We keep getting asked by councils and orchard owners for something that mows banks and rough grass without a person walking behind it. I want a radio-controlled, petrol-electric four-wheel mower, cutting 550 mm wide. It should go on working as long as there's petrol, with no charging breaks in the field. Cutting height has to change from the handset, from 35 mm for lawns to 100 mm for rough stuff, in under 5 seconds. Travel at 4.5 km/h or more, and work on banks up to 20 degrees. The electrics are 24 V, with 1,800 W for travel, and any single wheel must be able to pull 60 N m for a moment.

It must go through a 1 m garden gate, fit a 1.2 m load bay and pass under branches at 650 mm at every cutting height. Our customers' ramps take 140 kg. If the radio drops out or somebody hits the stop, travel and engine must cut out by themselves, and the machine must stay where it stopped, on the bank too. Stones mustn't fly out at people in front or behind. It'll live outdoors in dust, wet grass and showers.

We'd build about 600 a year. It's a mid-priced machine: cost matters, but it has to last with people who hire it out. We're a sheet-metal and welding shop, so there's no money for moulds or casting tools. Buy in whatever is sold ready-made, and keep the assembly to hand tools.

The designer's answer:

**1. What the brief asks of the wheels**

I reckon with 125 kg. On a 20° bank, with a rolling resistance of 0.1, the machine needs 125 × 9.81 × (0.342 + 0.094) = 535 N. That is 22 N m at each of four wheels of 165 mm radius. Skidding round on the level, at a friction of 0.6, takes about 29 N m a wheel. Both together on the bank come to about 49 N m, which falls within the 60 N m short pull.

**2. Four driven wheels and no steering**

- A steered 330 × 92 tyre turned 35° sweeps 265 mm of width. Beside a 600 mm frame that makes 1,130 mm, so it could not correct its course in the gate.
- Two driven wheels and two castors need no steering. With half the weight on the driven pair they need a grip of 0.93 on the bank. Four driven wheels need 0.46.

So each wheel gets its own bought gear motor, and the machine turns by running its sides at different speeds. Each motor gives 350 W at 3,000 rpm, or 1.11 N m. Through 36:1 at 95 % that is 38 N m at 83 rpm, or 5.2 km/h. At 30 A, against 19 A rated, it gives 60 N m by this sum, with nothing in hand. Four motors at 19 A and 24 V draw 1,824 W.

The 20 mm wheel shaft carries the tyre 42 mm outside its outer bearing's middle. A 900 N bump and a 180 N side force at the tyre bend it with 68 N m, which is 86 MPa before the notches of its shoulders and keyway.

**3. Engine and cutter rise together**

- Raising the frame on its wheels means lifting 125 kg at four corners in step.
- A fixed engine with a belt to a moving cutter spindle puts the belt some 33 mm out of line at each end of the 65 mm that the brief asks for.

I hang the knives directly under a vertical-shaft engine and move the whole set, 39 kg with generator and carrier, through an opening in the deck. The engine's own bearings carry the cutter.

A single hinge at the rear would tip the cutter by about 10° over this travel. Two pairs of equal 150 mm links keep it level, and it shifts only about 7.5 mm along the deck. A linear actuator pushes a 50 mm lever on the upper link shaft. Its 30 mm stroke gives 91 mm of height. The worst ratio is 3.17 at the low end, so the rod bears 39 × 9.81 × 3.17 = 1,210 N against 2,000 N rated. Its lead screw holds without power. A 3 g bump asks 3,600 N of it, more than the 2,000 N that it can move, so I buy one that is rated to hold 4,000 N at rest.

The links turn on flanged polymer bushes over stainless sleeves. The two upper sleeves on the carrier are eccentric by 1 mm. With the pivots 42 mm apart, they level the cutter by 1.4° either way.

**4. The deck is the chassis**

The deck is one 3 mm S235 sheet, 600 × 975 mm, with 100 mm skirts. The skirts carry the gear motors and act as the side beams. At 3 g, with all the weight midway between the axles, they see 676 N m. Two skirts of 3 × 100 mm give 68 MPa, even without the top sheet.

The lift is the hard point. The raised set hangs about 300 mm ahead of its posts, which puts some 115 N m on the deck. The two strips of 3 mm sheet beside the opening, each 186 mm wide, would see about 206 MPa from that at rest, and pass yield on a bump. A 5 mm stringer under each post therefore leads it into a box beam, 56 × 40 mm, at the rear axle. A folded angle ties the skirts at the front axle.

**5. Knives that give way**

A rigid bar passes every stone's blow to the crankshaft. Two 4 mm knives of hardened 42CrMo4 swing freely on a 6 mm carrier instead. Their sharpened edges end short of the tips: with tips that sweep 549 mm they would cut only about 545 mm. So each knife is 3 mm longer, which gives 545 + 2 × 3 = 551 mm. The tips then sweep 555 mm at 87 m/s, and clear the hood's skirts by 6 mm. Each knife pulls with 0.196 kg × (314 rad/s)² × 0.216 m = 4.2 kN. A case-hardened bush takes this pull into the carrier, so the pivot bolt only clamps.

An octagonal hood rises and falls with the cutter and closes the deck's opening to it. Chain curtains hang at front and rear, 37 chains each at 15 mm pitch, with a deflector plate behind the knives.

With three links under its long end link, a chain would end 57 mm above the ground, and stones could fly out under it. Five links end 57 − 2 × 26 = 5 mm above it. Swung right back, the front chains reach 136 mm from their end links, and the knives stay about 144 mm away. With the deck's front edge 10 mm further back they could touch.

**6. Power that lasts as long as the petrol**

A belt drives a 28 V, 1,500 W generator at 3,000 × 100/72 = 4,170 rpm. It yields about 54 A, while climbing the bank straight takes about 44 A, and holding the wheel brakes off 1.2 A. Two 12 V, 20 Ah batteries in series cover turns and pulls. When they fall below 23 V, the control board slows travel until the generator keeps up.

At full output the generator takes about 5.6 N m of the engine's 12 N m. That leaves roughly 2 kW for the knives, so heavy grass on a steep bank must be cut slowly.

**7. A dry box behind the engine**

The box is 1.5 mm sheet, 350 × 387 × 282 mm. Its shelf keeps the boards above the generator and the lift, and its bulkhead keeps the batteries apart. At full lift the carrier's gussets stay 9 mm under the shelf. The lid laps over the sloping panel on foam tape.

**8. Stopping without software**

The stop button opens the coil circuit of the contactor, the motor relays and the ignition relay. With no coil current the drives lose their supply, the motors are shorted, their brakes grip and the ignition is earthed. Loss of signal makes the control board release the same relays.

Shorted motors alone would let the machine creep down a 20° bank, at an estimated 0.17 m/s. So each gear motor is bought with a spring-applied brake of 1 N m, and a second contact of the motor's relay feeds the coil that holds it off. The four brakes hold 4 × 36 × 1 / 0.165 = 873 N; the bank pulls with 125 × 9.81 × 0.342 = 419 N.

**Making**

- *Frame, carrier, box and hood:* laser-cut, folded, MIG-welded where needed, then powder-coated. At 600 a year this needs no dedicated tools. Each fold has an inside radius of one sheet thickness.
- *Pulleys, blade hub, wheel hub sleeves, pivot bushes and link sleeves:* turned from bar; the first three have broached keyways. Each pulley has its bore and groove cut in one chucking, so that they run true.
- *Bush seats in links and posts:* reamed in line after welding, since welding would pull them out of line.
- *Heat sinks:* sawn from an extruded profile.
- *Bought:* engine, generator, gear motors, wheels, actuator, batteries, chain, belt, radio and switchgear.

**Cables**

Motor and brake leads run in 11 mm conduits from glands in the box walls. The front conduits are tied to stays on the deck. Leads to the generator and the ignition hang in free loops that follow the lift.

**Assembly and service**

1. Weld and coat the frame, hang the chains and bolt on the gear motors.
2. Join the link frames to the carrier on the bench, lower it into the opening, and fix the shafts and the push rod.
3. Fit generator, engine, pulleys and belt, then hood, deflector and cutter. Level the knives with the eccentric sleeves.
4. Build the electrics on the shelf, fit the shelf in the box and bolt the box down.
5. Strap in the batteries, plug in the leads, close panel and lid, and fit the wheels.

Lid and panel come off with four screws each, the lid first. The belt is reached only after cutter and hood are off, which I accept for a direct-driven cutter.

**Check against the brief**

| Target | Verdict |
|---|---|
| 550 mm cut | Met: the sharpened edges sweep about 551 mm |
| 35 to 100 mm height | Met: 30 to 120 mm |
| Under 5 s | Met on the actuator's rating: 30 / 8 = 3.8 s for the full stroke |
| 4.5 km/h | Met: 5.2 km/h at rated speed |
| 20° bank | Torque met, 22 of 38 N m. Sideways it tips only past atan(388 / 561) = 34.7°, even with all its weight at the top; endways is to be worked out from the axle loads. Grip and engine lubrication to be tested, once the engine's maker allows 20° of tilt |
| 24 V, 1,800 W, 60 N m | Power met: 4 × 19 × 24 = 1,824 W, while the batteries add to the generator's 1,500 W. Pull not shown: 38 × 30 / 19 = 60 N m has no margin, so the motor's maker must confirm it, or the current limit and fuses go up; the peak is only for seconds |
| 1 m gate, 1.2 m bay | Met: 888 mm over the tyres' moulding spews, 1,065 mm long |
| 650 mm branches | Met: about 561 mm at the highest cut |
| 140 kg | Estimated at 113 to 128 kg; to be weighed |
| Cuts out by itself | Provided for; to be tested |
| Stays put on the bank | Met on the brakes' rating: they hold 873 N, and the bank pulls with 419 N; the tyres' grip is to be tested |
| Stones | To be tested: the chains end 57 − 2 × 26 = 5 mm above the ground at every cutting height |
| Dust and showers | To be tested |
| Petrol-only running | To be tested; the generator covers the level and a straight climb, but long hard pulls drain the batteries, and travel then slows |
| Mid price | Not costed |
| Lasting in hire | Not shown: fatigue of the wheel shafts and wear of link bushes and knife pivots are to be worked out, then proved in an endurance run |
| Hand tools | Met for bolts and snap-ins; link bushes can be drawn in with a bolt and washers. Clinch inserts and standoffs need a press, so the sheet-metal shop must set them after coating |

Other weak spots:

- The knives have no brake and run down with the engine, in an estimated 7 to 10 s.
- At the lowest cut the muffler guard clears the deck by only about 6 mm, less with sag, so that setting is for smooth lawns. If the sag on a bump, still to be calculated, closes the gap, the lowest cut must rise towards 35 mm.
- The wheels stand outside the cut, which leaves about 160 mm uncut along a wall.
- Without power the wheel brakes stay on, so a dead machine has to be winched. I still have to ask the gear motors' maker for a hand release.

**To do next**

A quick stop of the knives is still missed, and that holds up the release. The engine needs a flywheel brake, held off by a solenoid that lets go when the stop button is hit, the signal is lost or the power fails. The pull and stroke of the brake's lever have to be settled with the engine's maker, since they size the solenoid and its supply. Then the run-down has to be timed with this cutter. The model doesn't have this brake.

design.py (build123d, millimetres) builds the pieces and their assembly, and ends with product, the parts list, where each made piece names the folder of its shop programs. Its other words: bodies: what moves as one, the first standing still; joins: how the copies of a body hold; joints: a tree, each at 0 in the pose drawn; stops: copies that meet at the end of a range; loops: pins that close a linkage; couples: gears, screws, belts and cables; rolls: how it runs on the floor; cables: drawn only; order: each copy with the way it comes from, and how far; show: about six seconds of the product at work; along: threaded on before the wire is fixed; yearly: how many are made in a year; spec: the ratings, loads, sizes and flows of such a product; drives: what moves each axis. Part 1 of 4:

FILE: design.py
"""Radio-controlled, petrol-electric four-wheel mower; a push rod lifts engine and cutter. The front is -Y, the machine's left is +X."""

from functools import cache
from math import asin, cos, degrees, radians, sin, sqrt, tan

from build123d import *


SUB, COMMON = Mode.SUBTRACT, Mode.INTERSECT
SIDES = (1, -1)
THIN, PLATE, HEAVY, THICK = 1.5, 3, 5, 8  # sheet of the box, the deck, the brackets and the lift; the inside bend radius is one thickness
CLEAR = {3: 3.4, 4: 4.5, 5: 5.5, 6: 6.6, 8: 9, 10: 11}
WIDE_HOLE, SLIP, WELD_GAP = 6.5, 0.3, 0.5  # for M5 across bends and welds; between coated sheets that nest; at each end of a part between the skirts
CLINCH_HOLE = {3: 4.2, 4: 5.4, 5: 6.4}
HEXAGON = {5: (8, 3.5, 4.7), 6: (10, 4, 5.2), 8: (13, 5.3, 6.8), 10: (16, 6.4, 8.4), 12: (18, 7.5, 10.8), 14: (21, 8.8, 12.8)}  # across flats, head, nut
LOCK_NUT = {5: 6.2, 8: 9.2, 14: 17}
WASHER = {8: (8.4, 16, 1.6), 14: (15, 28, 2.5)}
WEDGE = {6: (6.5, 10.8, 1.8), 8: (8.7, 13.5, 2.5), 10: (10.7, 16.6, 2.5)}  # DIN 25201 locking washers, as pairs
WASHER_T, WIDE_WEDGE = WASHER[8][2], (8.7, 16.6, 2.5)
BEARING = {608: (8, 22, 7), 6000: (10, 26, 8), 6002: (15, 32, 9), 6204: (20, 47, 14), 6206: (30, 62, 16)}  # bore, outside, width

# Deck
DECK_HALF, DECK_FRONT, DECK_REAR = 300, -400, 575  # the front chains, swung right back, stay clear of the knives
DECK_TOP, LIP_Z, SKIRT_Z = 185, 162, 85
AXLE_Y, WHEEL_X = (-290, 445), 388
DECK_UNDER, DECK_INSIDE = DECK_TOP - PLATE, DECK_HALF - PLATE
DECK_MIDDLE = (DECK_FRONT + DECK_REAR) / 2
OPENING_D = 270  # about the crankshaft: the engine's carrier rises and sinks in it
BAY_HALF, BAY_END = 111, 345  # the opening runs on under the box, for the carrier's tail
RIB_DEPTH, RIB_FOOT = 45, 25
BEAM_Y, BEAM_DEEP, STRINGER_FRONT = (420, 476), 40, 295  # the stringers lead the lift's moment into a box beam at the rear axle
STRINGER_HEEL = (25, 8)  # each stringer hooks under the beam, and is welded round its corner
DEFLECTOR_BOLTS = [(side * 250, 352) for side in SIDES]
DEFLECTOR_Y, DEFLECTOR_Z = (339, 372), SKIRT_Z

# Chain curtains: DIN 763 chain, 3 x 26, each drop on a long end link
STRANDS, STRAND_PITCH, STRAND_SLANT = 37, 15, 45
WIRE, LINK_WIDE, LINK_PITCH, END_LINK = 3, 12, 26, 36
ROD_D, ROD_LONG, ROD_THREAD, ROD_HOLE = 5, 618, 14, 6
ROD_Y, ROD_Z = DECK_FRONT + 16, 163
RAIL_OFF, RAIL_WIDE, RAIL_SLOT, SLOT_RISE = 3.5, 23.7, (4, 15), 1  # the chains lie on their slots' lower ends, and can lift
STRAND_X = [(k - (STRANDS - 1) / 2) * STRAND_PITCH for k in range(STRANDS)]

# Wheels: 3.50-6 tyres on split rims
TYRE_R, TYRE_HALF, LUGS = 165, 46, 11
HATCH_FROM, HATCH_PITCH, HATCH_ROWS = 105.5, 3, (14, 18, 22, 26, 30)  # the diamonds between the lugs: degrees round, and across the tread
SPEW = (1.2, 10)  # the mould's vent spews
BEAD_R, RIM_R, RIM_HALF, RIM_T, RIM_BORE = 76, 89, 32, 2, 42.2
HUB_PCD, RIM_PCD, HUB_BOLT_ANGLE, VALVE_ANGLE = 72, 100, 45, 38
HUB_D, HUB_PILOT, HUB_SQUARE, HUB_Z = 45, 42, 76, (-28, 1)  # along the axle, from the middle of the rim
WHEEL_TURN = (198, 120, 10, 60)
TYRE_TURN = (9, 9, 9, 9)

# Gear motors, about the axle; Z runs outward from the bracket
GEARBOX_X = DECK_HALF + HEAVY
MOTOR_UP, CAN_D, SHIELD_D, RING_D = 77, 101, 104, 108
CAN_Z, SHIELD_Z, CASE_SPLIT, CASE_DEEP = (-60, -8), -69, 19, 36
BRAKE_D, BRAKE_Z, BRAKE_DISC = 66, (SHIELD_Z - 29, SHIELD_Z - 4), (52, -84, -80)  # the box's foot passes it; the disc's diameter and faces
UPPER_BOLT, LOWER_BOLT = (50, 33), (42, -58)
GEARBOX_BOLTS = [(side * x, y) for x, y in (UPPER_BOLT, LOWER_BOLT) for side in SIDES]
PINION_TEETH, GEAR_TEETH, MODULES = 10, 60, (1, 1.25)
STAGE = GEAR_TEETH / PINION_TEETH
CENTRES = [m * (PINION_TEETH + GEAR_TEETH) / 2 for m in MODULES]
LAY_UP = (MOTOR_UP**2 + CENTRES[1] ** 2 - CENTRES[0] ** 2) / (2 * MOTOR_UP)
LAY = (sqrt(CENTRES[1] ** 2 - LAY_UP**2), LAY_UP)
SHAFT_D, WHEEL_KEY, WHEEL_KEY_Z = 20, (6, 6, 22), 69  # DIN 6885 key
WHEEL_OUT = WHEEL_X - GEARBOX_X
BRACKET_HALF, BRACKET_Y, CRADLE_R = 62, (-72, 45), 55

# Engine, about its crankshaft; Z runs up from the deck, and its sump reaches down into the opening
CRANK_Y, ENGINE_PCD, ENGINE_OPENING, SUMP = 15, 203, 85, 15
HEAD_X, HEAD_Z, HEAD_Y = 20, 96, (-200, -168)
SHROUD_Z, RECOIL_R, RECOIL_TOP = (169, 237), 113, 282
CLEANER_Z, CLEANER_KNOB, FILLER = 135, (130, -128, 221), (105, 123)
CARBURETTOR, CARB_FLANGES, CARB_STUDS, THROTTLE_X = (100, -175), (78, 116), 18, 122
TAIL_PIPE = (-102, 116)  # y and z: it blows outward, well above the motor's conduit
JOURNAL_D, MAIN_BEARINGS = BEARING[6206][0], (-2 - SUMP, 138)
CRANK_D, CRANK_END, CRANK_KEY, CRANK_KEY_Z = 25, 90, (8, 7, 45), 124  # DIN 6885 key

# Engine carrier, as it stands for a cut of 50
PLATE_TOP, CARRIER_Y, CHEEK_X = DECK_TOP - SUMP, (-88, 334), 95
PLATE_UNDER = PLATE_TOP - HEAVY
GUSSET = [(70, PLATE_TOP), (102, 236, 15), (183, 252, 30), (245, 252, 6), (245, PLATE_TOP, 6)]  # y and z: the cheeks rise out of the opening to the upper links
CHEEK_KNEE, NOSE_HALF, CHEEK_FOOT, FOOT_FROM = -53, 62, 28, -35  # cheeks and flanges close round the belt
TAIL_HALF, TAIL_FROM, TAIL_WING_Z = 78, 230, 138  # the lower links swing beside the plate's tail
HOOD_R, HOOD_T, HOOD_Z, HOOD_SKIRT_Z, HOOD_LIP_Z = 286, 2, 97, 46, 79  # an octagon over the cutter, which shuts the opening off from it
HOOD_TOP, HOOD_SCREWS = HOOD_Z + HOOD_T, [(side * 81, y) for side in SIDES for y in (-20, 130, 290)]

# Lift: two pairs of equal links keep the carrier level; 30 of the push rod give cuts from 30 to 120
POST_X, POST_Y, POST_Z, POST_FRONT = 146, 372, (222, 264), 308
POST_TOE = (205, 24)  # its front end and height: the toe runs beside the actuator's lug, and takes its moment off the deck
ARM_X, ARM_LONG, ARM_DROP, ARM_ENDS, LINK_SHAFT_D, LINK_SHAFT_TAP = 89.5, 150, 10, (17, 14), 20, 25
LINK_BUSH, LINK_BUSH_FLANGE, END_PLAY = (16, 18), (24, 1), 0.5  # ISO 3547 flanged bush, pressed into a reamed hole
SLEEVE, SLEEVE_FLANGE, LINK_BOLT = (8.5, 15.94, 11), (24, 3), 35  # bore, outside, length: the bolt clamps it, and the bush turns on it
SLEEVE_SPIGOT, SLEEVE_SEAT = (10.97, 4.5), (11, 6, 0.5)  # the spigot carries the link's force into a seat reamed H7: diameter, depth in the shaft, chamfer
ECCENTRIC, ECCENTRIC_FLATS = 1, 22  # the upper links' sleeves on the carrier are turned to level the cutter
LINK_SHAFT_HALF, POST_MIDDLE = POST_X - LINK_BUSH_FLANGE[1] - END_PLAY, POST_X + THICK / 2
LEVER_X, LEVER_LONG, LEVER_LEAN, EYE_R = -130, 50, 45, 11
ANCHOR, ANCHOR_RIB = (197, 224), (178, 355, 21)  # y and z of the actuator's rear pin; its lug's ends and the height of its rib
CLOSED, STROKE, CLEVIS_D, CLEVIS_SLOT = 152, 30, 24, (8.5, 17)  # the actuator, from pin to pin
PUSH_ROD_D, PISTON, LIFT_MOTOR = 20, (25, 70, 82), (36, 35, 110)  # the nut's diameter and ends, closed; the motor's diameter, offset and end
PIN_D, PIN_LONG, PIN_THREAD = 10, 25, 13  # ISO 7379

# Belt drive: 13 mm V section
GENERATOR_Y, GENERATOR_SHAFT, GENERATOR_KEY, GENERATOR_KEY_Z = 250, 17, (5, 5, 14), 146
PULLEY_Z, PULLEY_D, GROOVE_WIDE, GROOVE_DEEP, GROOVE_ANGLE = (129, 149), (106, 78), 13, 12, 34
BELT_Z, BELT_DEEP = sum(PULLEY_Z) / 2, 8
PULLEY_BOSS, PULLEY_RECESS = (34, 6), (30, 8)
GENERATOR_BOLTS = [(sx * 52, sy * 52) for sx in SIDES for sy in SIDES]
GENERATOR_R, GENERATOR_HIGH, GENERATOR_FLANGE, GENERATOR_PILOT, GENERATOR_BEARINGS, LAMINATIONS = 62, 68, 14, 60, (-4, 55), (22, 50)
ROTOR_END = PULLEY_Z[0] + PULLEY_RECESS[1] + 1 - PLATE_TOP
SLACKEN, TAKE_UP = 14, 8  # the generator slides forward to free the belt, and back as it stretches
DRAW_UP, DRAW_LONG, LUG_Y = 20, 50, 155  # the draw bolt jacks it back by its tip

# Cutter
CUT_D, PIVOT_R = 550, 170
CARRIER_Z, CARRIER_T, CARRIER_WIDE, CARRIER_END = 70, 6, 72, 25
BLADE_HUB_D, BLADE_FLANGE, SPIGOT_D, CARRIER_PCD = 44, (80, 14), 40, 60
FLANGE_Z = CARRIER_Z + CARRIER_T
KNIFE_T, KNIFE_WIDE, KNIFE_DROP, KNIFE_BEND_R, KNIFE_BEND = 4, 50, 12, 10, 30
KNIFE_TIP = CUT_D / 2 - PIVOT_R + 2  # a radius about the pivot: the tips stand out past the cut, since the sharpened edges end short of them
KNIFE_CRANK, EDGE_FROM, WING_FROM, WING_TO, WING, BEVEL = 26, 54, 64, 93, 16, 30
BUSH_D, BUSH_BORE, BUSH_LONG, BUSH_ROOT, KNIFE_EYE = 24, 12.2, KNIFE_T + 0.5, 0.5, 24.8
BUSH_FLANGE, BUSH_SPIGOT, PIVOT_HOLE = (37, 5), (16, 8), 16.2  # the spigot carries the knife's pull into the carrier, and the flange shields the bolt's head
PIVOT_HEAD, PIVOT_LONG, PIVOT_NUT = 26.9, 35, 13.8  # ISO 10642 and ISO 7044 M12, tightened to 90 N m
THRUST_T, CRANK_WASHER_T = 3, 10
KNIFE_Z = CARRIER_Z - THRUST_T - BUSH_LONG

# Box
BOX_HALF, BOX_FRONT, BOX_KNEE, BOX_REAR, BOX_TOP, SLOPE = 175, 183, 428, 570, 467, 28
BOX_INSIDE, LID_UNDER = BOX_HALF - THIN, BOX_TOP - THIN
LID_HALF, SHELF_HALF = BOX_HALF + SLIP, BOX_INSIDE - SLIP  # inside the lid's flanges, and over the shelf's; the coat fills half the gap, and the walls spring the rest
LID_DEEP, LID_SCREW_DOWN, FOOT = 24, 13, 28
BOX_BOLTS = [(side * 189, y) for side in SIDES for y in (243, 387, 531)]
LID_SCREWS = [(y, BOX_TOP - LID_SCREW_DOWN) for y in (220, 394)]
PANEL_LONG, PANEL_SCREW_AT = (BOX_REAR - BOX_KNEE) / cos(radians(SLOPE)), (42, 148)
SHELF_Z, BULKHEAD_Y, SHELF_SCREWS = 333, 396, [(228, 344), (324, 344)]
VENT_FROM, VENT_GRID, VENT_PITCH, VENT_DIAMOND = (200, 202), (15, 15), (12.5, 8.5), (17, 11.5)
SHELF_FLANGE = 18.5
CONDUIT_D, CONDUIT_HOLES, GLAND, GLAND_HOLE = 11, [(318, 365), (350, 365)], (18, 14), 18.5  # M18 x 1.5; a motor's plug passes the hole
CONDUIT_Z, STAYS, STAY_WIDE, TIE = 235, [(200, 30), (-232, -40)], 20, (4.8, 1.2)  # where the front conduits are tied down
LID_LIP, SEAM_TAPE, SEAM_GAP = 18, (8, 2), 1.5  # the lid laps over the panel, on foam tape
INLETS, INLET_HOLE = [(side * 134, 306) for side in SIDES], (52, 84)
SOCKET, SOCKET_SCREWS = (460, 396), 22
PANEL_HOLE = 22.5  # 22.3 when coated

# Inside the box
BATTERY, BATTERY_Y, PAD_T = (181, 77, 167), 484, 3
BATTERY_Z = DECK_TOP + THIN + PAD_T
BATTERY_TOP = BATTERY_Z + BATTERY[2]
TOP_PAD, TOP_GIVE, SIDE_PAD, TRAY_PLAY = (80, 22, 8), 2, (80, 12, 4), 3  # foam, squeezed by a quarter, takes up the batteries' scatter
LINER = (BATTERY[0] + 10, 50, 2)
TRAY, TRAY_DEEP = (BATTERY[0] + 2 * TRAY_PLAY, 2 * BATTERY[1] + 2 * TRAY_PLAY), 18
STRAP_WIDE, STRAP_LIP, STRAP_Z, STRAP_SCREW_Z = 40, 18, BATTERY_TOP + TOP_PAD[2] - TOP_GIVE + LINER[2], 303
BULKHEAD_FOOT, FOOT_SCREWS = 25, [(side * 125, BULKHEAD_Y + 13) for side in SIDES]
PCB_T, BOARD_INSET = 1.6, 5
DRIVE_BOARD, DRIVE_AT, DRIVE_POST = (120, 118), [(side * 105, 247) for side in SIDES], 16
CONTROL_BOARD, CONTROL_AT, CONTROL_POST = (160, 80), (-10, 348), 8
SINK, SINK_FINS, SINK_SCREW = (80, 40, 14), (-19, -12.5, -6.5, 6.5, 12.5, 19), 18
BRIDGE_Y, SINK_CLAMPS = 9, (-35, 0, 35)  # on the board: three screws between the transistors hold it flat on its heat sink
FAN_AT, FAN_SIZE, FAN_HOLES, RECEIVER_AT, MINUS_AT, BRANCH_AT = (0, 246), 80, 71.5, (-118, 338), (-126, 376), (132, 378)
CONTACTOR_AT, FUSE_AT, REGULATOR_AT = (134, 235), (134, 298), (-132, 238)  # x and z on the bulkhead
PHASE_LEADS, GROMMET_BORE, GROMMET_HOLE = [(-100, 307 + 13 * k) for k in (-1, 0, 1)], 6.5, 10
SHELF_LEADS = [(78, 348), (-125, 315)]  # to the ignition and to the lift
FITTING_PITCH, REGULATOR_PITCH, CONTACTOR_STUD, FUSE_STUD, FUSE_WAY, BRANCH_WAY = 54, 80, 10, 14, 11, 12
# Terminals and sockets, on each board
DRIVE_PORTS = {"plus": (-11, 38), "minus": (11, 38), "front": (-44, -44.4), "rear": (6, -44.4), "signal": (54, -34),
               "front brake": (-33, -46), "rear brake": (17, -46)}
PLUG_PITCH, MOTOR_FUSES = 7.2, [(DRIVE_PORTS[port][0], -22) for port in ("front", "rear")]  # XT60; the pegs of the ATO fuse holders
CONTROL_PORTS = {"supply": (-31, 33), "switch": (-17, 33), "panel": (5, 33), "stop": (26, 33), "contactor": (41, 33), "ignition": (59, 33),
                 "lift": (-56, -33), "right": (-25, -33), "receiver": (1, -33), "fan": (29, -33), "left": (55, -33)}
# Across and down the sloping panel
PANEL_ROW, SWITCH_AT, STOP_AT, AERIAL_AT = 62, (122, 46), (-110, 125), (-150, 128)
RESET_AT, LAMP_AT, METER_AT = [(x, PANEL_ROW) for x in (50, 5, -70)]
SWITCH_HOLE, METER_HOLE = (22.4, 30.4), (46, 26)  # the switch's is 22.2 x 30.2 when coated

TRANSMITTER_AT, TRANSMITTER = (0, 292), (168, 48, 170)


# Sketches and features that many pieces share


def at_x(x):
    return Plane.YZ.offset(x)


def at_y(y):
    return Plane.XZ.offset(-y)


def at_z(z):
    return Plane.XY.offset(z)


def polar(r, angle):
    return r * cos(radians(angle)), r * sin(radians(angle))


def circle_of(d, count, start=0):
    return [polar(d / 2, start + 360 / count * k) for k in range(count)]


def moved(spots, dx, dy):
    return [(x + dx, y + dy) for x, y in spots]


def outline(plane, points):
    """A polygon; a third number rounds that corner."""
    with BuildSketch(plane) as sketch:
        Polygon(*[p[:2] for p in points], align=None)
        for u, v, radius in (p for p in points if len(p) > 2 and p[2]):
            fillet(sketch.vertices().sort_by_distance((u, v, 0))[0], radius)
    return sketch.sketch


def pane(plane, u, v, radius=0):
    """A rectangle between two spans."""
    return outline(plane, [(u[0], v[0], radius), (u[1], v[0], radius), (u[1], v[1], radius), (u[0], v[1], radius)])


def discs(plane, spots, d):
    with BuildSketch(plane) as sketch:
        with Locations(*spots):
            Circle(d / 2)
    return sketch.sketch


def slots(plane, spots, long, wide, angle=0):
    with BuildSketch(plane) as sketch:
        with Locations(*spots):
            SlotOverall(long, wide, rotation=angle)
    return sketch.sketch


def folded(plane, line, t, radius=None):
    """The section of a sheet whose middle follows the line, with a bend at each corner."""
    radius, points = radius or t, [Vector(p) for p in line]
    ways = [(b - a).normalized() for a, b in zip(points, points[1:])]
    left, right = [], []
    for point, before, after in zip(points, ways[:1] + ways, ways + ways[-1:]):
        turn = before.cross(after).Z
        out = Vector(0, 0, 1).cross(before + after) * (t / 2 / (1 + before.dot(after)))
        for side, sign in ((left, 1), (right, -1)):
            corner = point + out * sign
            side.append((corner.X, corner.Y, 0 if abs(turn) < 1e-9 else radius if turn * sign > 0 else radius + t))
    return outline(plane, left + right[::-1])


def block(x, y, z, radius=0, along="z", mode=Mode.ADD):
    """A block between three spans; its edges along one axis are rounded."""
    sketch, span = {"x": lambda: (pane(at_x(x[0]), y, z, radius), x), "y": lambda: (pane(at_y(y[1]), x, z, radius), y),
                    "z": lambda: (pane(at_z(z[0]), x, y, radius), z)}[along]()
    extrude(sketch, span[1] - span[0], mode=mode)


def peg(start, end, d, mode=Mode.ADD, flats=0):
    """A round bar between two points, or a prism that is d across its flats."""
    way = Vector(end) - Vector(start)
    with BuildSketch(Plane(origin=start, z_dir=way)) as sketch:
        RegularPolygon(d / 2, flats, major_radius=False) if flats else Circle(d / 2)
    extrude(sketch.sketch, way.length, mode=mode)


def boss(z0, z1, d, spot=(0, 0), mode=Mode.ADD):
    extrude(discs(at_z(z0), spot if isinstance(spot, list) else [spot], d), z1 - z0, mode=mode)


def turn(points, spot=(0, 0), mode=Mode.ADD):
    """A profile of (radius, z), revolved about an upright axis."""
    revolve(outline(Plane(origin=(*spot, 0), x_dir=(1, 0, 0), z_dir=(0, -1, 0)), points), Axis((*spot, 0), (0, 0, 1)), mode=mode)


def spindle(start, way, points, mode=Mode.ADD):
    """A profile of (radius, distance from the start), revolved about any axis."""
    frame = Plane(origin=start, z_dir=way)
    revolve(outline(Plane(origin=start, x_dir=frame.x_dir, z_dir=-frame.y_dir), points), Axis(start, way), mode=mode)


def coil(start, end, d, turns):
    way = Vector(end) - Vector(start)
    spindle(start, way, [(0, 0), *[(d / 2 - 0.9 * (k % 2 == 0), way.length * k / (2 * turns)) for k in range(2 * turns + 1)], (0, way.length)])


def arm(plane, long, root, tip):
    """Two round ends and the tangents between them."""
    square = 90 - degrees(asin((root - tip) / long))
    with BuildSketch(plane) as sketch:
        Polygon(polar(root, -square), *moved([polar(tip, -square), polar(tip, square)], long, 0), polar(root, square), align=None)
        Circle(root)
        with Locations((long, 0)):
            Circle(tip)
    return sketch.sketch


def ribs(points, thick, count, start=0):
    """Radial ribs, with a profile of (radius, z)."""
    with BuildPart(mode=Mode.PRIVATE) as rib:
        extrude(outline(Plane.XZ, points), thick / 2, both=True)
    with PolarLocations(0, count, start):
        add(rib.part)


def both(half):
    return -half, half


def key_depth(shaft, key):
    """From the axis to the floor of the shaft's keyway and to the roof of the hub's (DIN 6885)."""
    floor = shaft / 2 - key[1] / 2 - 0.5
    return floor, floor + key[1] + 0.3


def shaft_keyway(shaft, key, z):
    extrude(slots(at_x(key_depth(shaft, key)[0]), [(0, z)], key[2], key[0], 90), key[1], mode=SUB)


def hub_keyway(shaft, key, z0, z1):
    block((0, key_depth(shaft, key)[1]), both(key[0] / 2), (z0, z1), mode=SUB)


def on(point, way, across=None):
    """The place of a part whose own Z points this way."""
    return Location(Plane(origin=point, z_dir=way, x_dir=across) if across else Plane(origin=point, z_dir=way))


UP, DOWN, AHEAD, BACK = (0, 0, 1), (0, 0, -1), (0, -1, 0), (0, 1, 0)
ENGINE_BOLTS = circle_of(ENGINE_PCD, 4, 45)
PANEL = Plane(origin=(0, BOX_KNEE, LID_UNDER), x_dir=(1, 0, 0), z_dir=(0, sin(radians(SLOPE)), cos(radians(SLOPE))))
ROD_PLANE = Plane(origin=(0, ROD_Y, ROD_Z), x_dir=(1, 0, 0), z_dir=(0, sin(radians(STRAND_SLANT)), cos(radians(STRAND_SLANT))))
ENDS = [Location(), Location((0, 2 * DECK_MIDDLE, 0), (0, 0, 180))]  # the rear curtain
ARM_WAY, LEVER_WAY = Vector(0, *polar(1, 180 + ARM_DROP)), Vector(0, *polar(1, 90 + LEVER_LEAN))
SHAFT_AXES = [Vector(0, POST_Y, z) for z in POST_Z]  # lower, upper
CHEEK_AXES = [axis + ARM_WAY * ARM_LONG for axis in SHAFT_AXES]
CHEEK_HOLES = [CHEEK_AXES[0], CHEEK_AXES[1] - (0, 0, ECCENTRIC)]
REAR_PIN, ROD_PIN = Vector(LEVER_X, *ANCHOR), SHAFT_AXES[1] + LEVER_WAY * LEVER_LONG + (LEVER_X, 0, 0)
ROD_WAY, ROD_OUT = (ROD_PIN - REAR_PIN).normalized(), (ROD_PIN - REAR_PIN).length - CLOSED
CORNERS = [(side, y) for side in SIDES for y in AXLE_Y]
CORNER_NAMES = ["front left", "rear left", "front right", "rear right"]


def on_slope(along, below=0):
    """Y and Z of a point so far down the panel, and so far under its face."""
    point = PANEL.from_local_coords((0, along, -below))
    return point.Y, point.Z


def board_holes(size):
    return [(sx * (size[0] / 2 - BOARD_INSET), sy * (size[1] / 2 - BOARD_INSET)) for sx in SIDES for sy in SIDES]


PANEL_SCREWS = [on_slope(along, LID_SCREW_DOWN) for along in PANEL_SCREW_AT]
SOCKET_HOLES = [(SOCKET[0] + side * SOCKET_SCREWS, SOCKET[1]) for side in SIDES]
DRIVE_POSTS = [spot for at in DRIVE_AT for spot in moved(board_holes(DRIVE_BOARD), *at)]
CONTROL_POSTS = moved(board_holes(CONTROL_BOARD), *CONTROL_AT)
SINK_AT = [(x, y - BRIDGE_Y) for x, y in DRIVE_AT]  # the boards' plugs face the rear
SINK_SCREWS = [(x + side * SINK_SCREW, y) for x, y in SINK_AT for side in SIDES]
SINK_HOLES = [(x, 0) for x in (*both(SINK_SCREW), *SINK_CLAMPS)]
FAN_SCREWS = moved(circle_of(FAN_HOLES * sqrt(2), 4, 45), *FAN_AT)
FITTING_SCREWS = [(x + side * FITTING_PITCH / 2, z) for x, z in (CONTACTOR_AT, FUSE_AT) for side in SIDES] + [(REGULATOR_AT[0], REGULATOR_AT[1] + side * REGULATOR_PITCH / 2) for side in SIDES]
POST_SCREWS = [(x + side * FITTING_PITCH / 2, y) for x, y in (MINUS_AT, BRANCH_AT) for side in SIDES]
DRIVE_Z, CONTROL_Z = SHELF_Z - THIN + DRIVE_POST, SHELF_Z - THIN + CONTROL_POST


# The welded frame


def travel_slots(z, spots, wide, forward, back):
    """Slots in which a round part at each spot can go so far forward and back."""
    return slots(at_z(z), moved(spots, 0, (back - forward) / 2), wide + forward + back, wide, 90)


def carrier_bay():
    block(both(BAY_HALF), (CRANK_Y, BAY_END), (DECK_UNDER - PLATE, DECK_TOP), 10, mode=SUB)


def make_deck():
    x, z, bend = DECK_HALF - PLATE / 2, DECK_TOP - PLATE / 2, 2 * PLATE
    front, rear = DECK_FRONT + PLATE / 2, DECK_REAR - PLATE / 2
    with BuildPart() as part:
        extrude(folded(at_y(DECK_REAR - bend), [(-x, SKIRT_Z), (-x, z), (x, z), (x, SKIRT_Z)], PLATE), DECK_REAR - DECK_FRONT - 2 * bend)
        extrude(folded(at_x(0), [(front, LIP_Z), (front, z), (rear, z), (rear, LIP_Z)], PLATE), DECK_HALF - bend, both=True)
        for span in ((-DECK_HALF, -DECK_INSIDE), (DECK_INSIDE, DECK_HALF)):  # the skirts close the corners
            block(span, (DECK_FRONT, DECK_REAR), (SKIRT_Z, DECK_TOP - bend))
        for span in ((DECK_FRONT, DECK_FRONT + PLATE), (DECK_REAR - PLATE, DECK_REAR)):
            block(both(DECK_INSIDE - 0.4), span, (LIP_Z, DECK_TOP - bend))
        boss(DECK_UNDER, DECK_TOP, OPENING_D, (0, CRANK_Y), SUB)
        carrier_bay()
        boss(DECK_UNDER, DECK_TOP, CLEAR[8], BOX_BOLTS + DEFLECTOR_BOLTS, SUB)
        boss(DECK_UNDER, DECK_TOP, WIDE_HOLE, FOOT_SCREWS, SUB)
        extrude(discs(at_x(0), [(y + u, TYRE_R + v) for y in AXLE_Y for u, v in GEARBOX_BOLTS[2:]], CLEAR[8]), DECK_HALF, both=True, mode=SUB)
        extrude(discs(at_x(0), [(ROD_Y, ROD_Z), (2 * DECK_MIDDLE - ROD_Y, ROD_Z)], ROD_HOLE), DECK_HALF, both=True, mode=SUB)
    return part.part


def tie(line):
    """A folded section that hangs from the deck from skirt to skirt, its corners clear of their bends."""
    extrude(folded(at_x(0), line, PLATE), DECK_INSIDE - WELD_GAP, both=True)
    for side in SIDES:
        extrude(outline(at_y(0), [(side * (DECK_INSIDE - 6), 0), (side * DECK_INSIDE, 0), (side * DECK_INSIDE, -6)]), DECK_HALF, both=True, mode=SUB)


def make_cross_rib():  # ties the skirts together at the front axle
    web, foot = (PLATE - RIB_FOOT) / 2, PLATE / 2 - RIB_DEPTH
    with BuildPart() as part:
        tie([(web, 0), (web, foot), (RIB_FOOT / 2, foot)])
    return part.part


def make_rear_beam():  # with the deck it makes a closed box
    web, floor = (BEAM_Y[1] - BEAM_Y[0] - PLATE) / 2, PLATE / 2 - BEAM_DEEP
    with BuildPart() as part:
        tie([(-web, 0), (-web, floor), (web, floor), (web, 0)])
        boss(-BEAM_DEEP, PLATE - BEAM_DEEP, 10, [(side * 260, 0) for side in SIDES], SUB)  # drains
    return part.part


def make_stringer():  # under each post of the lift, from the rear beam forward
    long, (heel, deep) = BEAM_Y[0] - STRINGER_FRONT, STRINGER_HEEL
    with BuildPart() as part:
        extrude(outline(Plane.XY, [(0, 0), (-long, 0), (-long, -10), (-long / 2, 2 - BEAM_DEEP, 20), (heel, -BEAM_DEEP - deep, 4), (heel, -BEAM_DEEP),
                                   (0, -BEAM_DEEP, 2 * PLATE)]), HEAVY / 2, both=True)
    return part.part


def make_chain_rail():  # welded to lip and skirts; its slots space the chains and hold their end links out
    with BuildPart() as part:
        block(both(DECK_INSIDE - WELD_GAP), both(RAIL_WIDE / 2), (0, PLATE))
        extrude(slots(at_z(0), [(x, -SLOT_RISE) for x in STRAND_X], RAIL_SLOT[1], RAIL_SLOT[0], 90), PLATE, mode=SUB)
    return part.part


def make_motor_bracket():
    low, high = BRACKET_Y
    with BuildPart() as part:
        with BuildSketch() as plate:
            add(outline(Plane.XY, [(-BRACKET_HALF, low, 10), (BRACKET_HALF, low, 10), (BRACKET_HALF, high, 12), (-BRACKET_HALF, high, 12)]))
            with Locations((0, MOTOR_UP)):
                Circle(CRADLE_R, mode=SUB)
            fillet(plate.vertices().filter_by(lambda v: v.Y > high - 0.01 and abs(v.X) < BRACKET_HALF - 13), 5)
        extrude(amount=HEAVY)
        boss(0, HEAVY, CLEAR[8], GEARBOX_BOLTS, SUB)
    return part.part


def make_conduit_stay():  # a cable tie holds the conduit on its top edge
    high = CONDUIT_Z - CONDUIT_D / 2 - DECK_TOP
    with BuildPart() as part:
        extrude(outline(Plane.XY, [(-STAY_WIDE, 0), (STAY_WIDE, 0), (STAY_WIDE / 2, high, 4), (-STAY_WIDE / 2, high, 4)]), PLATE / 2, both=True)
        extrude(slots(Plane.XY, [(0, high - 7)], 10, 4), PLATE, both=True, mode=SUB)
    return part.part


def make_cable_tie():
    """About the conduit, which runs along Y."""
    (wide, thick), r, low = TIE, CONDUIT_D / 2, -CONDUIT_D / 2 - 5
    with BuildPart() as part:
        with BuildSketch(at_y(wide / 2)):
            for grow, mode in ((thick, Mode.ADD), (0, SUB)):
                Circle(r + grow, mode=mode)
                Polygon((-PLATE / 2 - grow, low - grow), (PLATE / 2 + grow, low - grow), (r - 0.5 + grow, -2.3), (0.5 - r - grow, -2.3), align=None, mode=mode)
        extrude(amount=wide)
        block(both(3), both(4), (r + 0.5, r + 6), 1)  # the lock, and the cut end
        block(both(thick / 2), both(wide / 2), (r + 6, r + 16))
    return part.part


def pan(x, y, z, t):
    """A floor with four walls bent up; x and y are its outside."""
    floor = z[0] + t / 2
    for plane, span, long in ((at_y(y[1] - 2 * t), x, y), (at_x(x[0] + 2 * t), y, x)):
        near, far = span[0] + t / 2, span[1] - t / 2
        extrude(folded(plane, [(near, z[1]), (near, floor), (far, floor), (far, z[1])], t), long[1] - long[0] - 4 * t)


def make_battery_tray():
    with BuildPart() as part:
        pan(both(TRAY[0] / 2 + THIN), both(TRAY[1] / 2 + THIN), (0, TRAY_DEEP), THIN)
        boss(0, THIN, 10, [(sx * 60, sy * 50) for sx in SIDES for sy in SIDES], SUB)  # plug welds
    return part.part


def make_deflector():  # turns the cuttings down behind the knives
    with BuildPart() as part:
        top, web = DECK_UNDER - PLATE / 2, DEFLECTOR_Y[1] - PLATE / 2
        extrude(folded(at_x(0), [(DEFLECTOR_Y[0], top), (web, top), (web, DEFLECTOR_Z)], PLATE), DECK_INSIDE - 5, both=True)
        boss(DECK_UNDER - PLATE, DECK_UNDER, CLEAR[8], DEFLECTOR_BOLTS, SUB)
        carrier_bay()
        for side in SIDES:  # the stringers pass
            block(sorted((side * (POST_MIDDLE - 7), side * (POST_MIDDLE + 7))), DEFLECTOR_Y, (DECK_UNDER - BEAM_DEEP - 2, DECK_UNDER), mode=SUB)
    return part.part


# Engine carrier


def make_engine_plate():
    """Engine and generator stand on it; its end flanges shut the belt in."""
    (front, rear), z, low, bend = CARRIER_Y, PLATE_TOP - HEAVY / 2, HOOD_TOP + WELD_GAP, 2 * HEAVY
    knee = CHEEK_KNEE + 1.5
    plan = [(CHEEK_X - knee + front + bend, front + bend), (CHEEK_X, knee, 8), (CHEEK_X, TAIL_FROM), (TAIL_HALF, TAIL_FROM, 5), (TAIL_HALF, rear - bend)]
    with BuildPart() as part:
        extrude(outline(at_z(PLATE_UNDER), mirrored_across(plan)), HEAVY)
        for end, half in ((front + HEAVY / 2, NOSE_HALF), (rear - HEAVY / 2, TAIL_HALF)):
            extrude(folded(at_x(0), [(end, low), (end, z), (CRANK_Y, z)], HEAVY), half, both=True)
        block(both(CHEEK_X + HEAVY), (rear - HEAVY, rear), (low, TAIL_WING_Z))
        boss(PLATE_UNDER, PLATE_TOP, ENGINE_OPENING, (0, CRANK_Y), SUB)
        boss(PLATE_UNDER, PLATE_TOP, CLEAR[8], moved(ENGINE_BOLTS, 0, CRANK_Y), SUB)
        for spots, wide in (([(0, 0)], GENERATOR_PILOT + 0.6), (GENERATOR_BOLTS, CLEAR[8])):
            extrude(travel_slots(PLATE_UNDER, moved(spots, 0, GENERATOR_Y), wide, SLACKEN, TAKE_UP), HEAVY, mode=SUB)
    return part.part


def sleeve_seat(start, way):
    """The reamed seat of a sleeve's spigot; a blind one ends in the drill's point."""
    d, deep, edge = SLEEVE_SEAT
    spindle(start, way, [(0, 0), (d / 2 + edge, 0), (d / 2, edge), (d / 2, deep), (0, deep + 0.3 * d)], SUB)


def make_left_cheek():
    """A gusset above the engine plate."""
    x, front, rear, low = CHEEK_X + HEAVY / 2, CARRIER_Y[0], CARRIER_Y[1] - HEAVY, HOOD_TOP + 2 * HEAVY
    nose, toe, foot = x - NOSE_HALF - HEAVY / 2, CHEEK_X + HEAVY - CHEEK_FOOT, HOOD_TOP + HEAVY / 2
    with BuildPart() as part:
        extrude(folded(at_z(low), [(x - nose, CHEEK_KNEE - nose), (x, CHEEK_KNEE), (x, rear)], HEAVY), DECK_TOP)
        extrude(outline(at_x(0), [(front, low), (front, PLATE_TOP), *GUSSET, (rear, PLATE_TOP), (rear, low)]), DECK_HALF, mode=COMMON)
        extrude(folded(at_y(rear), [(toe, foot), (x, foot), (x, PLATE_UNDER)], HEAVY), rear - FOOT_FROM)
        for hole in CHEEK_HOLES:
            sleeve_seat(hole + (CHEEK_X, 0, 0), LEFT)
        boss(HOOD_TOP, HOOD_TOP + HEAVY, 6, HOOD_SCREWS[:3], SUB)  # M6
        boss(HOOD_TOP, HOOD_TOP + HEAVY, 22, moved(ENGINE_BOLTS, 0, CRANK_Y)[0], SUB)  # a socket reaches the engine's bolt
    return part.part


def make_right_cheek():
    with BuildPart() as part:
        add(make_left_cheek())
        mirror(about=Plane.YZ, mode=Mode.REPLACE)
    return part.part


def make_tension_lug():
    with BuildPart() as part:
        extrude(outline(Plane.XY, [(-24, 0), (24, 0), (12, DRAW_UP + 13, 8), (-12, DRAW_UP + 13, 8)]), THICK)
        boss(0, THICK, 8, (0, DRAW_UP), SUB)  # M8
    return part.part


def make_hood():
    """About the crankshaft: skirts at the sides, lips where the grass comes in, and open behind"""
    flat, z, wall = HOOD_R - 2 * HOOD_T, HOOD_Z + HOOD_T / 2, HOOD_R - HOOD_T / 2
    with BuildPart() as part:
        with BuildSketch(at_z(HOOD_Z)):
            RegularPolygon(flat, 8, major_radius=False, rotation=22.5)
        extrude(amount=HOOD_T)
        block(both(CHEEK_X + HEAVY), (0, CARRIER_Y[1] - CRANK_Y), (HOOD_Z, HOOD_TOP), 8)
        for angles, low in (((0, 45, 135, 180), HOOD_SKIRT_Z), ((225, 270, 315), HOOD_LIP_Z)):
            for angle in angles:
                extrude(folded(Plane.XZ.rotated((0, 0, angle)), [(flat - 10, z), (wall, z), (wall, low)], HOOD_T), flat * tan(radians(22.5)) - HOOD_T, both=True)
        boss(HOOD_Z, HOOD_TOP, BLADE_HUB_D + 6, mode=SUB)
        boss(HOOD_Z, HOOD_TOP, CLEAR[6], moved(HOOD_SCREWS, 0, -CRANK_Y), SUB)
        boss(HOOD_Z, HOOD_TOP, 8, [(side * 50, CARRIER_Y[1] - CRANK_Y - 16) for side in SIDES], SUB)  # drains
    return part.part


# Lift


def make_lift_post():
    """From the deck, under the shafts."""
    r, front, rises = LINK_BUSH[1], POST_FRONT - POST_Y, [z - DECK_TOP for z in POST_Z]
    toe, high = POST_TOE[0] - POST_Y, POST_TOE[1]
    with BuildPart() as part:
        extrude(outline(Plane.XY, [(toe, 0), (r, 0), (r, rises[1] + r, 16), (-r, rises[1] + r, 16), (front, high, 20), (toe + 40, high, 40), (toe, 8)]), THICK / 2, both=True)
        boss(-THICK, THICK, LINK_BUSH[1], [(0, rise) for rise in rises], SUB)
    return part.part


def crank_arm(long, tip, eye):
    """About the link shaft, on which it is welded."""
    with BuildPart() as part:
        extrude(arm(Plane.XY, long, ARM_ENDS[0], tip), THICK / 2, both=True)
        boss(-THICK, THICK, LINK_SHAFT_D + 0.2, mode=SUB)
        boss(-THICK, THICK, eye, (long, 0), SUB)
    return part.part


def make_lift_link():
    return crank_arm(ARM_LONG, ARM_ENDS[1], LINK_BUSH[1])


def make_lift_lever():
    return crank_arm(LEVER_LONG, EYE_R, PIN_D)


def make_link_shaft():
    with BuildPart() as part:
        boss(-LINK_SHAFT_HALF, LINK_SHAFT_HALF, LINK_SHAFT_D)
        for side in SIDES:
            sleeve_seat((0, 0, side * LINK_SHAFT_HALF), (0, 0, -side))
            peg((0, 0, side * LINK_SHAFT_HALF), (0, 0, side * (LINK_SHAFT_HALF - LINK_SHAFT_TAP)), 8, SUB)  # M8
    return part.part


def sleeve_spigot():
    """The spigot under a sleeve, and the bore through both."""
    d, long = SLEEVE_SPIGOT
    turn([(0, 0), (d / 2, 0), (d / 2, 0.3 - long), (d / 2 - 0.3, -long), (0, -long)])
    boss(-long, SLEEVE_TOP, SLEEVE[0], mode=SUB)


def make_link_sleeve():
    """From the face that it is clamped on."""
    (_, d, long), (flange, thick) = SLEEVE, SLEEVE_FLANGE
    top = long + thick
    with BuildPart() as part:
        turn([(0, 0), (d / 2 - 0.3, 0), (d / 2, 0.3), (d / 2, long), (flange / 2 - 0.5, long), (flange / 2, long + 0.5), (flange / 2, top - 0.5),
              (flange / 2 - 0.5, top), (0, top)])
        sleeve_spigot()
    return part.part


def make_levelling_sleeve():
    """A link sleeve whose journal and hexagon stand off the spigot's axis."""
    _, d, long = SLEEVE
    with BuildPart() as part:
        turn([(0, 0), (d / 2 - 0.3, 0), (d / 2, 0.3), (d / 2, long), (0, long)], (ECCENTRIC, 0))
        peg((ECCENTRIC, 0, long), (ECCENTRIC, 0, SLEEVE_TOP), ECCENTRIC_FLATS, flats=6)
        sleeve_spigot()
    return part.part


def make_link_bush():
    (bore, d), (flange, thick) = LINK_BUSH, LINK_BUSH_FLANGE
    r, end = d / 2 + 0.02, thick + THICK  # as it is before it is pressed in
    with BuildPart() as part:
        turn([(bore / 2, 0), (flange / 2, 0), (flange / 2, thick), (r, thick), (r, end - 0.8), (r - 0.4, end), (bore / 2, end)])
    return part.part


def make_actuator_lug():
    """From the deck, under the pin; its long rib spreads the rod's moment."""
    (front, rear, rib), high = ANCHOR_RIB, ANCHOR[1] - DECK_TOP
    front, rear = front - ANCHOR[0], rear - ANCHOR[0]
    with BuildPart() as part:
        extrude(outline(Plane.XY, [(front, 0), (rear, 0), (rear, 8), (rear / 2, rib, 40), (EYE_R + 4, rib, 5), (EYE_R - 1, high + EYE_R, 10), (1 - EYE_R, high + EYE_R, 10)]),
                THICK / 2, both=True)
        boss(-THICK, THICK, PIN_D, (0, high), SUB)
    return part.part


def clevis(z, way):
    """The slot and the pin's hole in an end of the actuator; the slot is open this way."""
    wide, deep = CLEVIS_SLOT
    block(both(wide / 2), both(CLEVIS_D), sorted((z - way * deep, z + way * deep)), mode=SUB)
    extrude(discs(at_x(0), [(0, z)], PIN_D), CLEVIS_D, both=True, mode=SUB)


def make_actuator_case():
    """From its rear pin along the rod; the motor lies above the tube."""
    (motor, offset, motor_end), (nut, inner, outer), back, mouth = LIFT_MOTOR, PISTON, CLEVIS_SLOT[1] + 1, CLOSED - 24
    with BuildPart() as part:
        block(both(CLEVIS_D / 2), both(EYE_R), (-EYE_R, back + EYE_R), EYE_R - 1, "x")
        extrude(slots(at_z(back), [(0, offset / 2)], offset + 40, 40, 90), 32)  # gear housing
        turn([(0, back), (15, back), (15, mouth, 2), (0, mouth)])
        turn([(0, back), (motor / 2, back), (motor / 2, motor_end, 3), (0, motor_end)], (0, offset))
        clevis(0, -1)
        boss(inner, outer + STROKE, nut + 0.2, mode=SUB)
        boss(outer, mouth, PUSH_ROD_D + 0.1, mode=SUB)
    return part.part


def make_push_rod():
    """As it lies in the closed actuator."""
    nut, inner, outer = PISTON
    with BuildPart() as part:
        boss(inner, outer, nut)
        boss(outer, CLOSED - 20, PUSH_ROD_D)
        extrude(outline(at_x(0), [(-EYE_R, CLOSED - 22, 2), (EYE_R, CLOSED - 22, 2), (EYE_R, CLOSED + EYE_R, 10), (-EYE_R, CLOSED + EYE_R, 10)]), CLEVIS_D / 2, both=True)
        clevis(CLOSED, 1)
    return part.part


# Chain curtains


def make_chain_rod():
    with BuildPart() as part:
        boss(-ROD_LONG / 2, ROD_LONG / 2, ROD_D)
        chamfer(part.edges().filter_by(GeomType.CIRCLE), 0.5)
    return part.part


def chain_link(inside):
    """A link in the XZ plane that hangs from the origin, the top of its opening."""
    r = (LINK_WIDE - WIRE) / 2
    top, low = WIRE / 2 - r, r - WIRE / 2 - inside
    with BuildPart() as part:
        with BuildLine(Plane.XZ) as path:
            Line((r, top), (r, low))
            ThreePointArc((r, low), (0, low - r), (-r, low))
            Line((-r, low), (-r, top))
            ThreePointArc((-r, top), (0, top + r), (r, top))
        sweep(discs(at_z(top), [(r, 0)], WIRE), path.wire())
    return part.part


def make_chain_strand():
    """About the rod; the end link slants forward, five links hang from it."""
    opening = LINK_WIDE / 2 - WIRE
    y, z = polar(END_LINK - ROD_D / 2 - opening, -90 - STRAND_SLANT)
    links = [Rot(-STRAND_SLANT, 0, 0) * Pos(0, 0, ROD_D / 2) * Rot(0, 0, 90) * chain_link(END_LINK)]
    links += [Pos(0, y, z - opening - k * LINK_PITCH) * Rot(0, 0, twist) * chain_link(LINK_PITCH) for k, twist in enumerate((0, 90, 0, 90, 0))]
    return Compound([link.solid() for link in links])


# Gear motor: a bought unit


def make_motor_can():
    with BuildPart() as part:
        boss(*CAN_Z, CAN_D)
        boss(*CAN_Z, CAN_D - 6, mode=SUB)
    return part.part


def make_motor_magnets():
    with BuildPart() as part:
        turn([(38.5, -52), (CAN_D / 2 - 3, -52), (CAN_D / 2 - 3, -14), (38.5, -14)])
        for x, y in (((-60, 60), (-6, 6)), ((-6, 6), (-60, 60))):  # four poles on a keeper
            block(x, y, (-52, -17), mode=SUB)
    return part.part


def make_end_shield():
    r, rib = SHIELD_D / 2, SHIELD_Z - 2
    with BuildPart() as part:
        turn([(8, SHIELD_Z - 4), (16, SHIELD_Z - 4, 1), (17, SHIELD_Z), (r, SHIELD_Z), (r, CAN_Z[0]), (r - 4.5, CAN_Z[0]), (r - 4.5, SHIELD_Z + 3),
              (16, SHIELD_Z + 3), (16, -62), (13, -62), (13, -70), (8, -70)])
        turn([(30, SHIELD_Z), (30.5, rib), (32, rib), (32.5, SHIELD_Z)])
        turn([(r - 2.5, SHIELD_Z), (r - 2.5, SHIELD_Z + 2), (r, SHIELD_Z + 2.5), (r, SHIELD_Z)], mode=SUB)  # the rim's step
        ribs([(15, SHIELD_Z), (15, SHIELD_Z - 3.5), (39, SHIELD_Z - 1), (41, SHIELD_Z)], 2, 8, 22.5)
        for spot in circle_of(89, 4):  # heads of the through bolts
            turn([(0, SHIELD_Z), (4, SHIELD_Z), (4, SHIELD_Z - 3, 2), (0, SHIELD_Z - 3)], spot)
        boss(SHIELD_Z - 3, SHIELD_Z - 1.5, 3, circle_of(89, 4), SUB)
    return part.part


def make_brush_gear():
    with BuildPart() as part:
        turn([(18, SHIELD_Z + 3), (44, SHIELD_Z + 3), (44, SHIELD_Z + 8), (18, SHIELD_Z + 8)])
        for x, y in ((both(30), both(5)), (both(5), both(30))):
            block(x, y, (SHIELD_Z + 8, -54))
        boss(SHIELD_Z + 8, -54, 24.2, mode=SUB)
    return part.part


def make_motor_brake():  # its springs clamp the armature's disc until the coil gets current
    (end, face), (d, back, front) = BRAKE_Z, BRAKE_DISC
    with BuildPart() as part:
        turn([(8, face), (BRAKE_D / 2, face), (BRAKE_D / 2, end, 2), (0, end), (0, -91), (8, -91)])
        boss(back - 0.2, front + 0.2, d + 2, mode=SUB)
    return part.part


def make_lead_grommet():
    with BuildPart() as part:
        block(both(8), (SHIELD_D / 2 - 3, SHIELD_D / 2 + 3), (SHIELD_Z + 2.5, CAN_Z[0]), 2, "y")
        boss(SHIELD_Z, CAN_Z[0], SHIELD_D, mode=SUB)
    return part.part


def make_armature():
    pinion = MODULES[0] * PINION_TEETH / 2 - 0.1
    with BuildPart() as part:
        disc, back, front = BRAKE_DISC
        turn([(0, -90), (4, -90), (4, back), (disc / 2, back), (disc / 2, front), (4, front), (4, -69.5), (4.98, -69.5), (4.98, -61.9), (6, -61.9), (6, -61), (12, -61), (12, -53), (30, -53, 4), (33, -46), (38, -46), (38, -18), (33, -18),
              (30, -10, 4), (6, -10),
              (6, -6.1), (4.98, -6.1), (4.98, 11), (pinion, 11), (pinion, CASE_SPLIT), (0, CASE_SPLIT)])
        boss(-46, -18, 3, circle_of(75, 16), SUB)
    return part.part


def make_layshaft():
    gear, pinion = MODULES[0] * GEAR_TEETH / 2 - 0.1, MODULES[1] * PINION_TEETH / 2 - 0.1
    with BuildPart() as part:
        turn([(0, -4.5), (3.98, -4.5), (3.98, 2.1), (6, 2.1), (6, 12), (gear, 12), (gear, CASE_SPLIT), (pinion, CASE_SPLIT), (pinion, 32.9), (3.98, 32.9),
              (3.98, 39.5), (0, 39.5)])
    return part.part

def make_output_shaft():
    gear, r = MODULES[1] * GEAR_TEETH / 2 - 0.1, SHAFT_D / 2 - 0.02
    seat, end = WHEEL_OUT + HUB_Z[0], WHEEL_OUT + HUB_Z[1] - 2
    with BuildPart() as part:
        turn([(0, 2.5), (7.48, 2.5), (7.48, 11.1), (11, 11.1), (11, 20), (gear, 20), (gear, 32), (13, 32), (13, 33.9), (r, 33.9), (r, 48.1), (13, 48.1), (13, seat), (r, seat),
              (r, end - 0.5), (r - 0.5, end), (7, end), (7, end + 22), (6, end + 23), (0, end + 23)])
        shaft_keyway(SHAFT_D, WHEEL_KEY, WHEEL_KEY_Z)
    return part.part


CASE_OUTLINE = [(55, -71, 14), (72, 38, 20), (30, 98, 20), (-30, 98, 20), (-72, 38, 20), (-55, -71, 14)]


def make_gear_case():
    with BuildPart() as part:
        extrude(outline(at_z(0), CASE_OUTLINE), CASE_SPLIT)
        turn([(0, CAN_Z[1]), (RING_D / 2, CAN_Z[1], 1.5), (RING_D / 2, 10, 4), (0, 14)], (0, MOTOR_UP))
        for spot, d, z in (((0, 0), 32, 2), ((0, 0), 82, 11), (LAY, 22, -5), (LAY, 66, 2), ((0, MOTOR_UP), 24, 2), ((0, MOTOR_UP), 26, -8)):
            boss(z, 2 if z == -8 else CASE_SPLIT, d, spot, SUB)
        boss(2, 11, 38)
        boss(2, 11, 32, mode=SUB)
        boss(0, CASE_SPLIT, CLEAR[8], GEARBOX_BOLTS, SUB)
    return part.part


def make_gear_cover():
    with BuildPart() as part:
        extrude(outline(at_z(CASE_SPLIT), CASE_OUTLINE), CASE_DEEP - CASE_SPLIT)
        fillet(part.edges().group_by(Axis.Z)[-1], 3)
        turn([(0, CASE_DEEP), (30, CASE_DEEP), (27, 54, 2), (0, 54)])
        boss(CASE_DEEP, 43, 28, LAY)
        for spot, d, z in (((0, 0), 82, 33), ((0, 0), 47, 48), ((0, 0), 38, 54), (LAY, 66, 33), (LAY, 22, 40), ((0, MOTOR_UP), 24, 33)):
            boss(CASE_SPLIT, z, d, spot, SUB)
        boss(CASE_SPLIT, CASE_DEEP, CLEAR[8], GEARBOX_BOLTS, SUB)
    return part.part


@cache
def make_bearing(number):
    """A sealed ball bearing, with the recesses of its seals."""
    bore, outside, wide = BEARING[number]
    a, b = bore / 2, outside / 2
    lands = a + (b - a) / 4, b - (b - a) / 4
    with BuildPart() as part:
        turn([(a, 0), (lands[0], 0), (lands[0], 0.5), (lands[1], 0.5), (lands[1], 0), (b, 0), (b, wide), (lands[1], wide), (lands[1], wide - 0.5),
              (lands[0], wide - 0.5), (lands[0], wide), (a, wide)])
    return part.part


def make_seal(shaft, bore):
    """A lip seal, as it is before shaft and bore squeeze it."""
    lip, rim = shaft / 2 - 0.3, bore / 2 + 0.2
    with BuildPart() as part:
        turn([(lip, 2), (lip, 5.5), (rim, 5.5), (rim, 0), (rim - 1.7, 0), (rim - 1.7, 4), (lip + 1.8, 4), (lip + 1.8, 2)])
    return part.part


# Wheels, about the middle of the rim; Z runs outward


def make_hub_sleeve():
    (inner, outer), bore = HUB_Z, SHAFT_D / 2
    shoulder = -RIM_T - HEAVY
    with BuildPart() as part:
        turn([(bore + 0.5, inner), (HUB_D / 2 - 1, inner), (HUB_D / 2, inner + 1), (HUB_D / 2, shoulder), (HUB_PILOT / 2, shoulder), (HUB_PILOT / 2, outer - 1),
              (HUB_PILOT / 2 - 1, outer),
              (bore + 0.5, outer), (bore, outer - 0.5), (bore, inner + 0.5)])
        hub_keyway(SHAFT_D, WHEEL_KEY, inner, outer)
    return part.part


def make_hub_flange():
    with BuildPart() as part:
        block(both(HUB_SQUARE / 2), both(HUB_SQUARE / 2), (0, HEAVY), 10)
        boss(0, HEAVY, HUB_PILOT + 0.3, mode=SUB)
        boss(0, HEAVY, CLEAR[8], circle_of(HUB_PCD, 4, HUB_BOLT_ANGLE), SUB)
    return part.part


def rim_half():
    seat = BEAD_R - RIM_T / 2
    line = [(RIM_BORE / 2, RIM_T / 2), (62, RIM_T / 2), (seat, 13), (seat, RIM_HALF - 3), (RIM_R - 4, RIM_HALF - 3), (RIM_R - 0.5, RIM_HALF - 0.5)]
    revolve(folded(Plane.XZ, line, RIM_T, 3), Axis.Z)
    boss(0, RIM_T, CLEAR[8], circle_of(HUB_PCD, 4, HUB_BOLT_ANGLE) + circle_of(RIM_PCD, 4), SUB)


def valve_stem(d, mode=Mode.ADD, span=(0, 1)):
    root, tip = Vector(*polar(77, VALVE_ANGLE), 4), Vector(*polar(50, VALVE_ANGLE), 22)
    peg(root + (tip - root) * span[0], root + (tip - root) * span[1], d, mode)


def make_outer_rim():
    with BuildPart() as part:
        rim_half()
        valve_stem(9, SUB)
    return part.part


def make_inner_rim():
    with BuildPart() as part:
        rim_half()
        ribs([(52, 1), (62, 1), (BEAD_R - 1, 13), (BEAD_R - 1, RIM_HALF - 6), (68, RIM_HALF - 8)], 12, 4, HUB_BOLT_ANGLE)
    return part.part


def mirrored(half):
    """A section that is alike on both sides of the wheel's middle."""
    return half + [(p[0], -p[1], *p[2:]) for p in half[::-1] if p[1]]


SHOULDER, CROWN = (143, 40), (153.5, 9)
CARCASS = [(BEAD_R, RIM_HALF - 8), (BEAD_R + 4, RIM_HALF - 4), (RIM_R + 0.5, RIM_HALF - 4), (RIM_R + 1, RIM_HALF + 1), (101, 41, 25), (117, 43.5), (118, 45),
           (120, 45), (121, 43.5), (*SHOULDER, 16), CROWN, (155.5, 8), (155.5, 0.6), (156.5, 0.4)]  # the mould's seam runs round the middle
TYRE_ROOM = [(86, 21, 6), (102, 34, 18), (138, 36, 16), (147, 10, 30)]
LUG_ROOT = [(100, 39), (140, 38, 16), (150, 11)]
LUG = [(10, TYRE_HALF), (11, 36), (3, 21), (-11, 8), (-15, -4), (-22, -10), (-33, -10), (-39, -4), (-38, 6), (-29, 17), (-15, 30), (-9, 41), (-9, TYRE_HALF)]


def make_tyre():
    with BuildPart() as lug:
        extrude(outline(at_y(TYRE_R + 1), LUG), 42)
        Sphere(TYRE_R, rotation=(0, 0, -90), mode=COMMON)
        turn(mirrored(LUG_ROOT), mode=SUB)
        turn([(TYRE_R + 1, 28), (TYRE_R + 1, TYRE_HALF + 1), (150, TYRE_HALF + 1)], mode=SUB)  # the shoulder falls away
        extrude(outline(at_z(TYRE_HALF - 1.5), [(-4, 127), (4, 127), (0, 146)]), 2, mode=SUB)
        boss(TYRE_HALF - 2, TYRE_HALF + SPEW[1], SPEW[0], [(-6, 145), (7, 132)])
    with BuildPart() as diamond:  # the hatching between the lugs, at twice its pitch
        extrude(outline(Plane.XY, circle_of(6.2, 4)), 0.7, both=True)
    lean, turns = (CROWN[0] - SHOULDER[0]) / (SHOULDER[1] - CROWN[1]), [5 + 180 / LUGS * k for k in range(2 * LUGS)]
    hatch = [Rot(0, 0, angle + HATCH_FROM + HATCH_PITCH * (j - row / 2)) * on((CROWN[0] - lean * (z - CROWN[1]), 0, side * z), (1, 0, side * lean), BACK)
             for angle, side in zip(turns, SIDES * LUGS) for row, z in enumerate(HATCH_ROWS) for j in range(6)]
    with BuildPart() as part:
        turn(mirrored(CARCASS) + mirrored([(BEAD_R, 19), *TYRE_ROOM])[::-1])
        add([Rot(0, 0, angle) * (lug.part.mirror(Plane.XY) if k % 2 else lug.part) for k, angle in enumerate(turns)])
        for side in SIDES:
            boss(*sorted((side * (TYRE_HALF - 2), side * (TYRE_HALF + SPEW[1]))), SPEW[0], circle_of(238, 2 * LUGS, 9))
        add([place * diamond.part for place in hatch], mode=SUB)
    return part.part


def make_inner_tube():  # all but its valve
    with BuildPart() as part:
        turn(mirrored([(BEAD_R + 0.1, 15, 4), *TYRE_ROOM]))
        valve_stem(8, span=(0, 0.7))
        valve_stem(5, SUB, (0.3, 0.7))
        turn(mirrored([(BEAD_R + 2, 14, 3), (87, 19.5, 5), (103, 32.5, 17), (137, 34.5, 15), (145.5, 10, 29)]), mode=SUB)
    return part.part


def make_valve():
    with BuildPart() as part:
        valve_stem(5, span=(0.3, 0.7))
        valve_stem(7.5, span=(0.7, 1))
        valve_stem(5, SUB, (0.9, 1))
    return part.part


# Engine: a bought unit


ROCKER_BOLTS = [(HEAD_X + 2 + sx * 42, HEAD_Z + sz * 34) for sx in SIDES for sz in SIDES]
SHROUD_POSTS = [(70, 66), (-70, 66), (70, -62), (-70, -62)]
